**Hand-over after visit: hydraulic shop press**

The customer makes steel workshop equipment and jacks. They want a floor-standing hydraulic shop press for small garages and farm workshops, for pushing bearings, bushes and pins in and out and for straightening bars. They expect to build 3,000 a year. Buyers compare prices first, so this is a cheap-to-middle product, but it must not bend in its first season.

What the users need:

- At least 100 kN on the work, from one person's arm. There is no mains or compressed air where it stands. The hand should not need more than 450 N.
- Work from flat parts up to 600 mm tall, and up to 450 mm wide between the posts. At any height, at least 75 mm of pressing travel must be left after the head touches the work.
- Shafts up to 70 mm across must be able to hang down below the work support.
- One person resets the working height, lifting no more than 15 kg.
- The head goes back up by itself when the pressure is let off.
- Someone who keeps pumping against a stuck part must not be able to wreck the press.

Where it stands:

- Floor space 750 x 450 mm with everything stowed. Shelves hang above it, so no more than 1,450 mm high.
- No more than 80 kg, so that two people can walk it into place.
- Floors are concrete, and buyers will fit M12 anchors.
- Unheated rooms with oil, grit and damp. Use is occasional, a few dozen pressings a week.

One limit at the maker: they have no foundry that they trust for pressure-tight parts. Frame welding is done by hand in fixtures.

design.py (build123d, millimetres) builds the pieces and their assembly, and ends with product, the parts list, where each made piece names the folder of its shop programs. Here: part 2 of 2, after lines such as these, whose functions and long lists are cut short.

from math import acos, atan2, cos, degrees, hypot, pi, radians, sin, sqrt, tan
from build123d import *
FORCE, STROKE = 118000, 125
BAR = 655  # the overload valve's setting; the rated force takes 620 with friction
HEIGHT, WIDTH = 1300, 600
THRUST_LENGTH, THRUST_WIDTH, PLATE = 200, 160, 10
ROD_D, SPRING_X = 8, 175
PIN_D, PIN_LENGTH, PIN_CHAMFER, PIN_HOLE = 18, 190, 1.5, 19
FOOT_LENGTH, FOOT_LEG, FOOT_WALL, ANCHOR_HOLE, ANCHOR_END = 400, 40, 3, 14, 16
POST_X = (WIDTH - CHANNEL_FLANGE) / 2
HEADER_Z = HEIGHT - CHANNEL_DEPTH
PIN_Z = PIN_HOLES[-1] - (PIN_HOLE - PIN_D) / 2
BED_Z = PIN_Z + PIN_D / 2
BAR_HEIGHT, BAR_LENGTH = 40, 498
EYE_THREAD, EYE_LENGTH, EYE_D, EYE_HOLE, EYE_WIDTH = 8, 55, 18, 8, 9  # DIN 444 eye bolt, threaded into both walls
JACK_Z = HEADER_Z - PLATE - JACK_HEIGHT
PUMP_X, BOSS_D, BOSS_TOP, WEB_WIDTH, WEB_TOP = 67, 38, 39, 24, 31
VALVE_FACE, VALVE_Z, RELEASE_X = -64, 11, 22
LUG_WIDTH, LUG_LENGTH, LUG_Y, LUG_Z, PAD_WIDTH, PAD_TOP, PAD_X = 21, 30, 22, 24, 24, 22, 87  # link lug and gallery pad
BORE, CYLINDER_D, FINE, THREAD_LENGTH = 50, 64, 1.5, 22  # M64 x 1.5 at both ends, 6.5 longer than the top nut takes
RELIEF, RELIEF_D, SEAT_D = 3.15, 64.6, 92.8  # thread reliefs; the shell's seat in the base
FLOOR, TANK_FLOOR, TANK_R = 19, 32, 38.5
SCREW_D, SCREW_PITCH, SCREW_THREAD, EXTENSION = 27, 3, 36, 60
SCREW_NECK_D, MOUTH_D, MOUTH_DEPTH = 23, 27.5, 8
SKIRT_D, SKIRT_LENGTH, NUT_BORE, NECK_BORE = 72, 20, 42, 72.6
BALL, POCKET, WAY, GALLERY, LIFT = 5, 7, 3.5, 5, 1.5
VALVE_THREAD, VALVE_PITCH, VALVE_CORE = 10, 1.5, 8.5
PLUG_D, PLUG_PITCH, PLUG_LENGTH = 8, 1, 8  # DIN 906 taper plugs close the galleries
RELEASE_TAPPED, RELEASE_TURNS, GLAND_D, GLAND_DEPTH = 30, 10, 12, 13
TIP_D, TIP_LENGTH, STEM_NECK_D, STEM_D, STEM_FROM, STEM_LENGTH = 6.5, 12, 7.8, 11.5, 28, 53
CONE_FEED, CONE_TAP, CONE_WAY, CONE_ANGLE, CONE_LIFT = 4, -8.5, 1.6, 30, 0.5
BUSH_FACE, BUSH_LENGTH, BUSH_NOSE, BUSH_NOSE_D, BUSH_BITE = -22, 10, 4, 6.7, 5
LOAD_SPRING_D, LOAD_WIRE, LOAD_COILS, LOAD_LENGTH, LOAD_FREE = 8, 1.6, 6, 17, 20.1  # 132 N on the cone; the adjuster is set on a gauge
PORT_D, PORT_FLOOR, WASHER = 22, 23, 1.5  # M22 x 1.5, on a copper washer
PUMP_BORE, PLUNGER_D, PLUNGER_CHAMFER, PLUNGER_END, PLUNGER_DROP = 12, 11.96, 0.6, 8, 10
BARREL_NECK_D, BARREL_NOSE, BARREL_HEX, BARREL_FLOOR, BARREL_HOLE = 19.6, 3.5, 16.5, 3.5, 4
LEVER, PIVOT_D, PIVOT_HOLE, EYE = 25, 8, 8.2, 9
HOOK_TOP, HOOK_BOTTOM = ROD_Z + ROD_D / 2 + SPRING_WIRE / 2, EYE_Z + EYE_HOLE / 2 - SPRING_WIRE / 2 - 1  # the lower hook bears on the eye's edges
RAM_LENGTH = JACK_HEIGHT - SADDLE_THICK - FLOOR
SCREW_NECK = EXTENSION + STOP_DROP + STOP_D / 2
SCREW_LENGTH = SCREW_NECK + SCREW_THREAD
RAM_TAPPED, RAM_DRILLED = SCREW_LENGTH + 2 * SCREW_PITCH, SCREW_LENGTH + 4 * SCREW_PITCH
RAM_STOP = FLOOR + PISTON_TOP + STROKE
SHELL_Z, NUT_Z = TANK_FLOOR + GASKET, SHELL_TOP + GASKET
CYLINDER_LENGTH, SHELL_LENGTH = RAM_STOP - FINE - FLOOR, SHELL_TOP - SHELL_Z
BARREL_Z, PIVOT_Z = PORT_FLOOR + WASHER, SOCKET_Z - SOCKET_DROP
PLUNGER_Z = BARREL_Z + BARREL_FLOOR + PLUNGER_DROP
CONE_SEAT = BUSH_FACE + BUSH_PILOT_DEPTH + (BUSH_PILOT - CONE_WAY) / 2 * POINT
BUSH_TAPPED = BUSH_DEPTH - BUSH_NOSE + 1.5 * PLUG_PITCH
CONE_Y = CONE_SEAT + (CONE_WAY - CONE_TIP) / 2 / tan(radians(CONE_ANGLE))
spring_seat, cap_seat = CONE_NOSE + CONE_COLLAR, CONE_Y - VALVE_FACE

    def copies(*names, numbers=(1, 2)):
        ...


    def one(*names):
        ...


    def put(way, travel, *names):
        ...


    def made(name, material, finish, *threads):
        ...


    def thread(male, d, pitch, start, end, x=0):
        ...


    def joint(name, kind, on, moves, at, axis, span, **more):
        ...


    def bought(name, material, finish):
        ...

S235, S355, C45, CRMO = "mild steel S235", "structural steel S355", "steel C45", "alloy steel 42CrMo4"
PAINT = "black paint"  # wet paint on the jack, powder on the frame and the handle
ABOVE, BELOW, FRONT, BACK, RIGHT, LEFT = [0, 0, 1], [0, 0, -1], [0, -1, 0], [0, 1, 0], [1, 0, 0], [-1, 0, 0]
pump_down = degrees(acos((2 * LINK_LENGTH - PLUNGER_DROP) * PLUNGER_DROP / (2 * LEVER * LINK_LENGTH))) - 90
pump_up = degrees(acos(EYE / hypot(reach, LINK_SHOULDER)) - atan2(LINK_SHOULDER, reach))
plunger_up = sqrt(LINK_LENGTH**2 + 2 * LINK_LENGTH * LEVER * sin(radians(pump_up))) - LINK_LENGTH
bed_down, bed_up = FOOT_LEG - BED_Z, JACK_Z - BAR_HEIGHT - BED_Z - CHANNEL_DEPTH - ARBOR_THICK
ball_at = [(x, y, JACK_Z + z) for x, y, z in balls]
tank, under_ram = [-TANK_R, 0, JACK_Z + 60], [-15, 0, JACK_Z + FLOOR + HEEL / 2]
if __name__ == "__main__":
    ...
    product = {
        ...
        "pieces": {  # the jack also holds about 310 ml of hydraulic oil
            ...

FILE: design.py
            **dict(made(name, S235, PAINT) for name in ("Foot", "Spreader", "Saddle ring", "Spring rod", "Bed spacer", "Guide", "Socket bridge", "Handle strap")),
            **dict([
                made("Crossbar", S235, PAINT, *[thread(False, EYE_THREAD, 1.25, BAR_HEIGHT / 2, -BAR_HEIGHT / 2, s * SPRING_X) for s in (1, -1)]),
                made("Bed pin", CRMO, "zinc steel"),
                made("Handle", C45, PAINT),
                made("Return spring", "spring steel", "blackened steel"),
                made("Base", C45, PAINT, thread(False, CYLINDER_D, FINE, TANK_FLOOR, FLOOR + RELIEF), thread(False, PORT_D, FINE, BOSS_TOP, PORT_FLOOR + 1.5 * FINE, PUMP_X),
                     {"male": False, "d": VALVE_THREAD, "pitch": VALVE_PITCH, "from": [RELEASE_X, VALVE_FACE + GLAND_DEPTH, VALVE_Z], "to": [RELEASE_X, VALVE_FACE + RELEASE_TAPPED, VALVE_Z]},
                     {"male": False, "d": PLUG_D, "pitch": PLUG_PITCH, "from": [0, BUSH_FACE, VALVE_Z], "to": [0, VALVE_FACE + BUSH_TAPPED, VALVE_Z]}),
                made("Pump barrel", C45, PAINT, thread(True, PORT_D, FINE, BARREL_NOSE, BARREL_HEX - RELIEF)),
                made("Cylinder", CRMO, "steel", thread(True, CYLINDER_D, FINE, 0, THREAD_LENGTH), thread(True, CYLINDER_D, FINE, CYLINDER_LENGTH, CYLINDER_LENGTH - THREAD_LENGTH)),
                made("Shell", "steel DC01", PAINT),
                made("Top nut", CRMO, PAINT, thread(False, CYLINDER_D, FINE, -SKIRT_LENGTH, RAM_STOP - NUT_Z - RELIEF)),
                made("Ram", CRMO, "steel", thread(False, SCREW_D, SCREW_PITCH, RAM_LENGTH - MOUTH_DEPTH, RAM_LENGTH - RAM_TAPPED)),
                made("Extension screw", CRMO, "blackened steel", thread(True, SCREW_D, SCREW_PITCH, -SCREW_LENGTH, -SCREW_NECK)),
                made("Plunger", CRMO, "blackened steel"),
                made("Release screw", C45, "blackened steel", thread(True, VALVE_THREAD, VALVE_PITCH, TIP_LENGTH, STEM_FROM - RELIEF)),
                made("Overload seat", C45, "steel", thread(True, PLUG_D, PLUG_PITCH, BUSH_NOSE, BUSH_LENGTH)),
                made("Overload cone", CRMO, "steel"),
                made("Overload spring", "spring steel", "steel"),
            ]),
            "Foot bolt": {"bought": "ISO4017 M10x30"}, "Foot washer": {"bought": "ISO7089 M10"}, "Foot nut": {"bought": "ISO4032 M10"},
            "Header bolt": {"bought": "ISO4017 M14x120"}, "Header nut": {"bought": "ISO7040 M14"},
            "Header washer": bought("small washer ISO 7092 14", "steel", "zinc steel"),
            "Tie bolt": {"bought": "ISO4017 M12x120"}, "Tie washer": {"bought": "ISO7089 M12"}, "Tie nut": {"bought": "ISO4032 M12"},
            "Eye bolt": {**bought("eye bolt DIN 444 LB M8 x 55", "steel", "blackened steel"), "threads": [thread(True, EYE_THREAD, 1.25, -EYE_D / 2, -EYE_LENGTH)]},
            "Eye washer": {"bought": "ISO7089 M8", "finish": "blackened steel"}, "Eye lock nut": {"bought": "ISO4035 M8", "finish": "blackened steel"},
            "Base screw": {"bought": "ISO4762 M8x16"}, "Stop pin": {"bought": "ISO2338 4x8"},
            "Handle plug": bought("ribbed plug for tube 22 x 3", "LDPE", "black plastic"),
            "Oilway plug": {**bought("taper plug DIN 906 M8 x 1", "steel", "blackened steel"), "threads": [thread(True, PLUG_D, PLUG_PITCH, 0, -PLUG_LENGTH)]},
            "Valve ball": {"bought": "BALL 5"}, "Release ball": {"bought": "BALL 7"},
            "Keeper washer": bought("large washer ISO 7093 4", "steel", "steel"), "Keeper screw": {"bought": "ISO7380 M4x6"},
            "Release O-ring": {"bought": "ORING 8.5x2", "material": "rubber NBR"}, "Cross pin": {"bought": "ISO2338 5x22"},

            "Overload adjuster": {"bought": "ISO4026 M10x10"}, "Overload cap": {"bought": "ISO7380 M10x12", "finish": "blackened steel"},
            "Cap seal": bought("copper sealing washer DIN 7603 10 x 16 x 1.5", "copper", "copper"),
            "Cylinder seal": {"bought": "ORING 52x2", "material": "rubber NBR"},  # 90 Shore A
            "Barrel seal": bought("copper sealing washer DIN 7603 14 x 20 x 1.5", "copper", "copper"),
            "Lower shell seal": bought("nylon sealing washer 85 x 92 x 1", "PA6", "black plastic"),
            "Upper shell seal": bought("nylon sealing washer 72 x 79 x 1", "PA6", "black plastic"),
            "Ram cup": bought("nitrile U-cup piston seal 40 x 50 x 8, 90 Shore A", "rubber NBR", "black rubber"),
            "Ram backup ring": {**bought("split backup ring 40 x 50 x 1.5", "PA6", "white plastic"), "flexible": True},
            "Plunger backup ring": {**bought("split backup ring 8.7 x 12 x 1.5", "PTFE", "white plastic"), "flexible": True},
            "Top O-ring": {"bought": "ORING 41.5x2", "material": "rubber NBR"}, "Plunger O-ring": {"bought": "ORING 8.5x2", "material": "rubber NBR"},
            "Filler plug": bought("rubber oil filler plug for an 8 mm hole", "rubber NBR", "black rubber"),
            "Link rivet": {"bought": "RIVET 8x26", "finish": "blackened steel"}, "E-clip": {"bought": "DIN6799 7"},
            "Plunger pin": bought("hardened grooved clevis pin 8 x 20", "steel", "blackened steel"), "Link pin": bought("hardened grooved clevis pin 8 x 27", "steel", "blackened steel"),
        },

        "bodies": {
            "frame": [],
            "right pin": ["Bed pin-1"],
            "left pin": ["Bed pin-2"],
            # The arbor plates are loose, and are lifted off before the bed is moved
            "bed": copies("Bed channel", "Bed spacer", "Tie bolt", "Tie washer", "Tie nut", "Arbor plate"),
            "saddle": one("Extension screw"),
            "ram": one("Ram", "Ram cup", "Ram backup ring", "Stop pin"),
            "jack": copies("Guide", "Eye bolt", "Eye washer", "Eye lock nut", "Base screw", "Oilway plug") + ["E-clip-2"] + one(
                "Crossbar", "Nose", "Base", "Keeper washer", "Keeper screw", "Overload seat", "Overload spring", "Overload adjuster", "Cap seal", "Overload cap", "Cylinder seal", "Cylinder",
                "Lower shell seal", "Shell", "Upper shell seal", "Top nut", "Top O-ring", "Filler plug", "Barrel seal", "Pump barrel", "Link pin"),
            "link": one("Link", "Link rivet"),
            "socket": one("Socket", "Socket bridge"),
            "plunger": one("Plunger", "Plunger O-ring", "Plunger backup ring", "Plunger pin", "E-clip"),
            "release screw": one("Release screw", "Release O-ring", "Cross pin"),
            "inlet ball": ["Valve ball-1"],
            "delivery ball": ["Valve ball-2"],
            "release ball": ["Release ball-1"],
            "cone": one("Overload cone"),
        },
        "joins": [  # thread locker holds the cylinder, the base screws, the keeper screw and the overload adjuster, and sealant the oilway plugs and the overload seat
            # MIG welds; the nose's spigot and its weld are ground flush with the crossbar's top
            *[[f"Bed spacer-{k}", f"Bed channel-{k}", "weld"] for k in (1, 2)],
            ["Socket bridge-1", "Socket-1", "weld"],
            ["Handle strap-1", "Upright-2", "weld"],
            *[[a, b, "weld"] for a in copies("Header channel") for b in one("Thrust plate", "Header rib") + copies("Spring rod")],
            *[[a, "Thrust plate-1", "weld"] for a in one("Header rib", "Saddle ring")],
            *[[a, "Crossbar-1", "weld"] for a in copies("Guide") + one("Nose")],
            *[[a, b, "rests"] for a in copies("Arbor plate") for b in copies("Bed channel")],
            ["Handle-1", "Foot-2", "rests"],
            ["Cross pin-1", "Release screw-1", "press"],
            ["Stop pin-1", "Ram-1", "press"],
            ["Handle plug-1", "Handle-1", "press"],
            ["Filler plug-1", "Shell-1", "snap"],
        ],
        "joints": [
            *[joint(name, "slide", "frame", name, (s * POST_X, 0, PIN_Z), FRONT, [0, PIN_LENGTH], comes_out=True) for name, s in (("right pin", 1), ("left pin", -1))],
            joint("bed", "slide", "frame", "bed", (0, 0, BED_Z), ABOVE, [bed_down, bed_up], after={"right pin": PIN_LENGTH, "left pin": PIN_LENGTH}, holds_by=["Bed channel-1", "Bed pin-1"]),
            # The saddle bears on the thrust plate inside its ring, and is turned by its knurl once the ram is pumped out a little
            joint("saddle", "hinge", "frame", "saddle", (0, 0, HEADER_Z - PLATE), ABOVE, [0, 360 * EXTENSION / SCREW_PITCH]),
            joint("extension", "slide", "frame", "ram", (0, 0, JACK_Z), BELOW, [0, EXTENSION]),
            joint("stroke", "slide", "ram", "jack", (0, 0, JACK_Z), BELOW, [0, STROKE]),
            joint("link", "hinge", "jack", "link", (PUMP_X, LEVER, JACK_Z + LUG_Z), RIGHT, [0, 2]),
            joint("pump", "hinge", "link", "socket", (PUMP_X, LEVER, JACK_Z + PIVOT_Z), LEFT, [pump_down, pump_up], holds_by=["Plunger O-ring-1", "Pump barrel-1"]),
            joint("plunger", "slide", "jack", "plunger", (PUMP_X, 0, JACK_Z + PLUNGER_Z), ABOVE, [-PLUNGER_DROP, plunger_up], holds_by=["Plunger O-ring-1", "Pump barrel-1"]),
            joint("release", "screw", "jack", "release screw", ball_at[2], FRONT, [0, 360 * RELEASE_TURNS], pitch=VALVE_PITCH, comes_out=True),
            joint("inlet valve", "slide", "jack", "inlet ball", ball_at[0], ABOVE, [0, LIFT], holds_by="load"),
            joint("delivery valve", "slide", "jack", "delivery ball", ball_at[1], ABOVE, [0, LIFT], holds_by="load"),
            joint("release valve", "slide", "jack", "release ball", ball_at[2], FRONT, [0, VALVE_PITCH], holds_by="load", after={"release": 360}),
            joint("overload valve", "slide", "jack", "cone", (0, CONE_SEAT, JACK_Z + VALVE_Z), FRONT, [0, CONE_LIFT], holds_by="load"),
        ],
        "loops": [{"between": ["socket", "plunger"], "at": [PUMP_X, 0, JACK_Z + PIVOT_Z], "axis": RIGHT}],
        "couples": [{"follows": "extension", "drive": "saddle", "ratio": SCREW_PITCH / 360, "between": ["Ram-1", "Extension screw-1"]}],
        "stops": [{"joint": name, "at": at, "between": pair} for name, at, pair in (
            ("bed", bed_down, one("Bed channel", "Foot")),
            ("bed", bed_up, one("Arbor plate", "Crossbar")),
            ("extension", 0, one("Ram", "Extension screw")),
            ("extension", EXTENSION, one("Stop pin", "Extension screw")),
            ("stroke", 0, one("Ram", "Base")),
            ("stroke", STROKE, one("Ram", "Top nut")),
            ("pump", pump_down, one("Plunger", "Pump barrel")),
            ("pump", pump_up, one("Socket", "Link")),
            ("release", 0, ["Release screw-1", "Release ball-1"]),
            ("inlet valve", 0, ["Valve ball-1", "Base-1"]),
            ("inlet valve", LIFT, ["Valve ball-1", "Pump barrel-1"]),
            ("delivery valve", 0, ["Valve ball-2", "Base-1"]),
            ("delivery valve", LIFT, ["Valve ball-2", "Keeper washer-1"]),
            ("release valve", 0, ["Release ball-1", "Base-1"]),
            ("overload valve", 0, one("Overload cone", "Overload seat")),
        )],
        "springs": [
            *[{"copy": f"Return spring-{k}", "from": ["jack", [s * SPRING_X, 0, HOOK_BOTTOM]], "to": ["frame", [s * SPRING_X, 0, HOOK_TOP]]} for k, s in ((1, 1), (2, -1))],
            {"copy": "Overload spring-1", "from": ["cone", [0, CONE_Y - spring_seat, JACK_Z + VALVE_Z]], "to": ["jack", [0, CONE_Y - spring_seat - LOAD_LENGTH, JACK_Z + VALVE_Z]]},
        ],
        "carries": [{"on": copies("Arbor plate"), "newtons": 1000}],  # a heavy workpiece; the press force stays within the frame
        "stands": True,  # by itself when idle; for pumping at full force its feet are anchored to the floor
        "spec": {
            "size": [WIDTH + 2 * FOOT_LEG, FOOT_LENGTH, HEIGHT],
            "loads": [  # the forces on bed and header act together, and balance through the uprights
                *[{"on": name, "newtons": FORCE / 2, "way": BELOW} for name in copies("Arbor plate")],
                {"on": "Thrust plate-1", "newtons": FORCE, "way": ABOVE, "at": [0, 0, HEADER_Z - PLATE]},
                *[{"in": name, "bar": BAR} for name in one("Cylinder", "Pump barrel")],
            ],
            # The drive is a hand on the handle, set in the socket: about 370 N with friction pumps 1.1 mm a stroke at the rated force
            "work": [{"drive": "stroke", "by": "fluid", "out": "stroke", "travel": STROKE, "newtons": FORCE, "rated": BAR / 10 * pi * BORE**2 / 4}],
            "flows": [
                {"of": "hydraulic oil", "bar": BAR, "in": tank, "out": under_ram, "open": {"inlet valve": LIFT, "delivery valve": LIFT}, "shut": {"inlet valve": 0, "delivery valve": 0}},
                {"of": "hydraulic oil", "bar": BAR, "in": under_ram, "out": tank, "open": {"release": 360, "release valve": VALVE_PITCH}, "shut": {"release": 0, "release valve": 0}},
            ],
        },
        "order": [  # weldments are coated before their bolts go in; the jack is filled, bled and set before its cap and filler plug
            {"group": "header", "steps": [
                {"put": one("Thrust plate")}, put(BELOW, 20, "Saddle ring-1"), put(ABOVE, 20, "Header rib-1"),
                put(ABOVE, 90, *copies("Header channel")), put(ABOVE, 40, *copies("Spring rod"))]},
            *[{"group": f"eye {k}", "steps": [{"put": [f"Eye bolt-{k}"]}, put(BELOW, 50, f"Eye lock nut-{k}")]} for k in (1, 2)],
            {"group": "crossbar", "steps": [
                {"put": one("Crossbar")}, put(BELOW, 50, "Nose-1"), put(RIGHT, 20, "Guide-1"), put(LEFT, 20, "Guide-2"),
                put(ABOVE, 20, *copies("Eye washer")), put(ABOVE, 50, "@eye 1"), put(ABOVE, 50, "@eye 2")]},
            {"group": "release", "steps": [{"put": one("Release screw")}, put(BACK, 40, "Release O-ring-1"), put(RIGHT, 30, "Cross pin-1")]},
            {"group": "ram", "steps": [{"put": one("Ram")}, put(BELOW, 25, "Ram backup ring-1"), put(BELOW, 25, "Ram cup-1"),
                                       put(ABOVE, 110, "Extension screw-1"), put(BACK, 20, "Stop pin-1")]},
            {"group": "cylinder", "steps": [{"put": one("Cylinder")}, put(BELOW, 10, "Cylinder seal-1")]},
            {"group": "nut", "steps": [{"put": one("Top nut")}, put(ABOVE, 20, "Top O-ring-1")]},
            {"group": "plunger", "steps": [{"put": one("Plunger")}, put(BELOW, 15, "Plunger backup ring-1"), put(BELOW, 15, "Plunger O-ring-1")]},
            {"group": "lever", "steps": [{"put": one("Socket")}, put(FRONT, 20, "Socket bridge-1"), put(BELOW, 30, "Link-1"), put(RIGHT, 45, "Link rivet-1")]},
            {"group": "jack", "steps": [
                {"put": one("Base")}, put(RIGHT, 15, *copies("Oilway plug")), put(ABOVE, 35, *copies("Valve ball")),
                put(ABOVE, 30, "Keeper washer-1"), put(ABOVE, 30, "Keeper screw-1"), put(FRONT, 55, "Release ball-1"), put(FRONT, 50, "@release"),
                *[put(FRONT, 70, name) for name in one("Overload seat", "Overload cone", "Overload spring", "Overload adjuster", "Cap seal", "Overload cap")],
                *[put(ABOVE, 60, name) for name in [*one("Barrel seal", "Pump barrel"), "@cylinder"]],
                *[put(ABOVE, 190, name) for name in ["@ram", *one("Lower shell seal", "Shell", "Upper shell seal"), "@nut", "@plunger", "@lever"]],
                put(RIGHT, 50, "Plunger pin-1", "Link pin-1"), put(ABOVE, 20, *copies("E-clip")), put(BACK, 20, "Filler plug-1")]},
            {"group": "handle", "steps": [{"put": one("Handle")}, put(ABOVE, 20, "Handle plug-1")]},
            *[{"group": f"beam {k}", "steps": [{"put": [f"Bed channel-{k}"]}, put(way, 20, f"Bed spacer-{k}")]} for k, way in ((1, FRONT), (2, BACK))],
            {"group": "bed", "steps": [
                {"put": ["@beam 2"]}, put(BACK, 90, "@beam 1"), put(FRONT, 130, *copies("Tie bolt")),
                put(BACK, 60, *copies("Tie washer")), put(BACK, 60, *copies("Tie nut"))]},
            {"group": "left upright", "steps": [{"put": ["Upright-2"]}, put(LEFT, 20, "Handle strap-1")]},
            {"put": one("Spreader")},
            put(RIGHT, 60, "Upright-1"), put(LEFT, 60, "@left upright"), put(RIGHT, 20, "Foot-1"), put(LEFT, 20, "Foot-2"),
            *[put(way, 50, *copies(name, numbers=pair)) for pair, out, back in (((1, 2), RIGHT, LEFT), ((3, 4), LEFT, RIGHT))
              for name, way in (("Foot bolt", out), ("Foot washer", back), ("Foot nut", back))],
            put(FRONT, PIN_LENGTH, *copies("Bed pin")), put(ABOVE, 620, "@bed"), put(ABOVE, 420, "@crossbar"), put(ABOVE, 320, "@jack"),
            put(BELOW, 60, *copies("Base screw")), put(ABOVE, 120, "@header"),
            # The frame is squared and the header bolts are tightened to 50 Nm: they clamp the uprights against sway, and carry the press force in shear
            *[put(way, 130, *copies(name, numbers=(1, 2, 3, 4))) for name, way in (("Header bolt", FRONT), ("Header washer", BACK), ("Header nut", BACK))],
            put(ABOVE, 300, *copies("Return spring")),  # each is let down through the header, bowed by hand to thread its eye, and stretched onto its rod
            put(FRONT, 200, *copies("Arbor plate")), put(ABOVE, 350, "@handle"),
        ],
        "show": [
            *[{"move": move, "seconds": 0.45} for k in range(1, 6) for move in (
                {"pump": int(pump_up), "inlet valve": LIFT, "delivery valve": 0},
                {"pump": int(pump_down), "inlet valve": 0, "delivery valve": LIFT, "stroke": k * STROKE / 5})],
            {"move": {"release": 360, "delivery valve": 0}, "seconds": 0.5},
            {"move": {"release valve": VALVE_PITCH, "stroke": 0, "pump": 0}, "seconds": 1.2},
            {"move": {"release valve": 0}, "seconds": 0.1},
            {"move": {"release": 0}, "seconds": 0.4},
        ],
    }
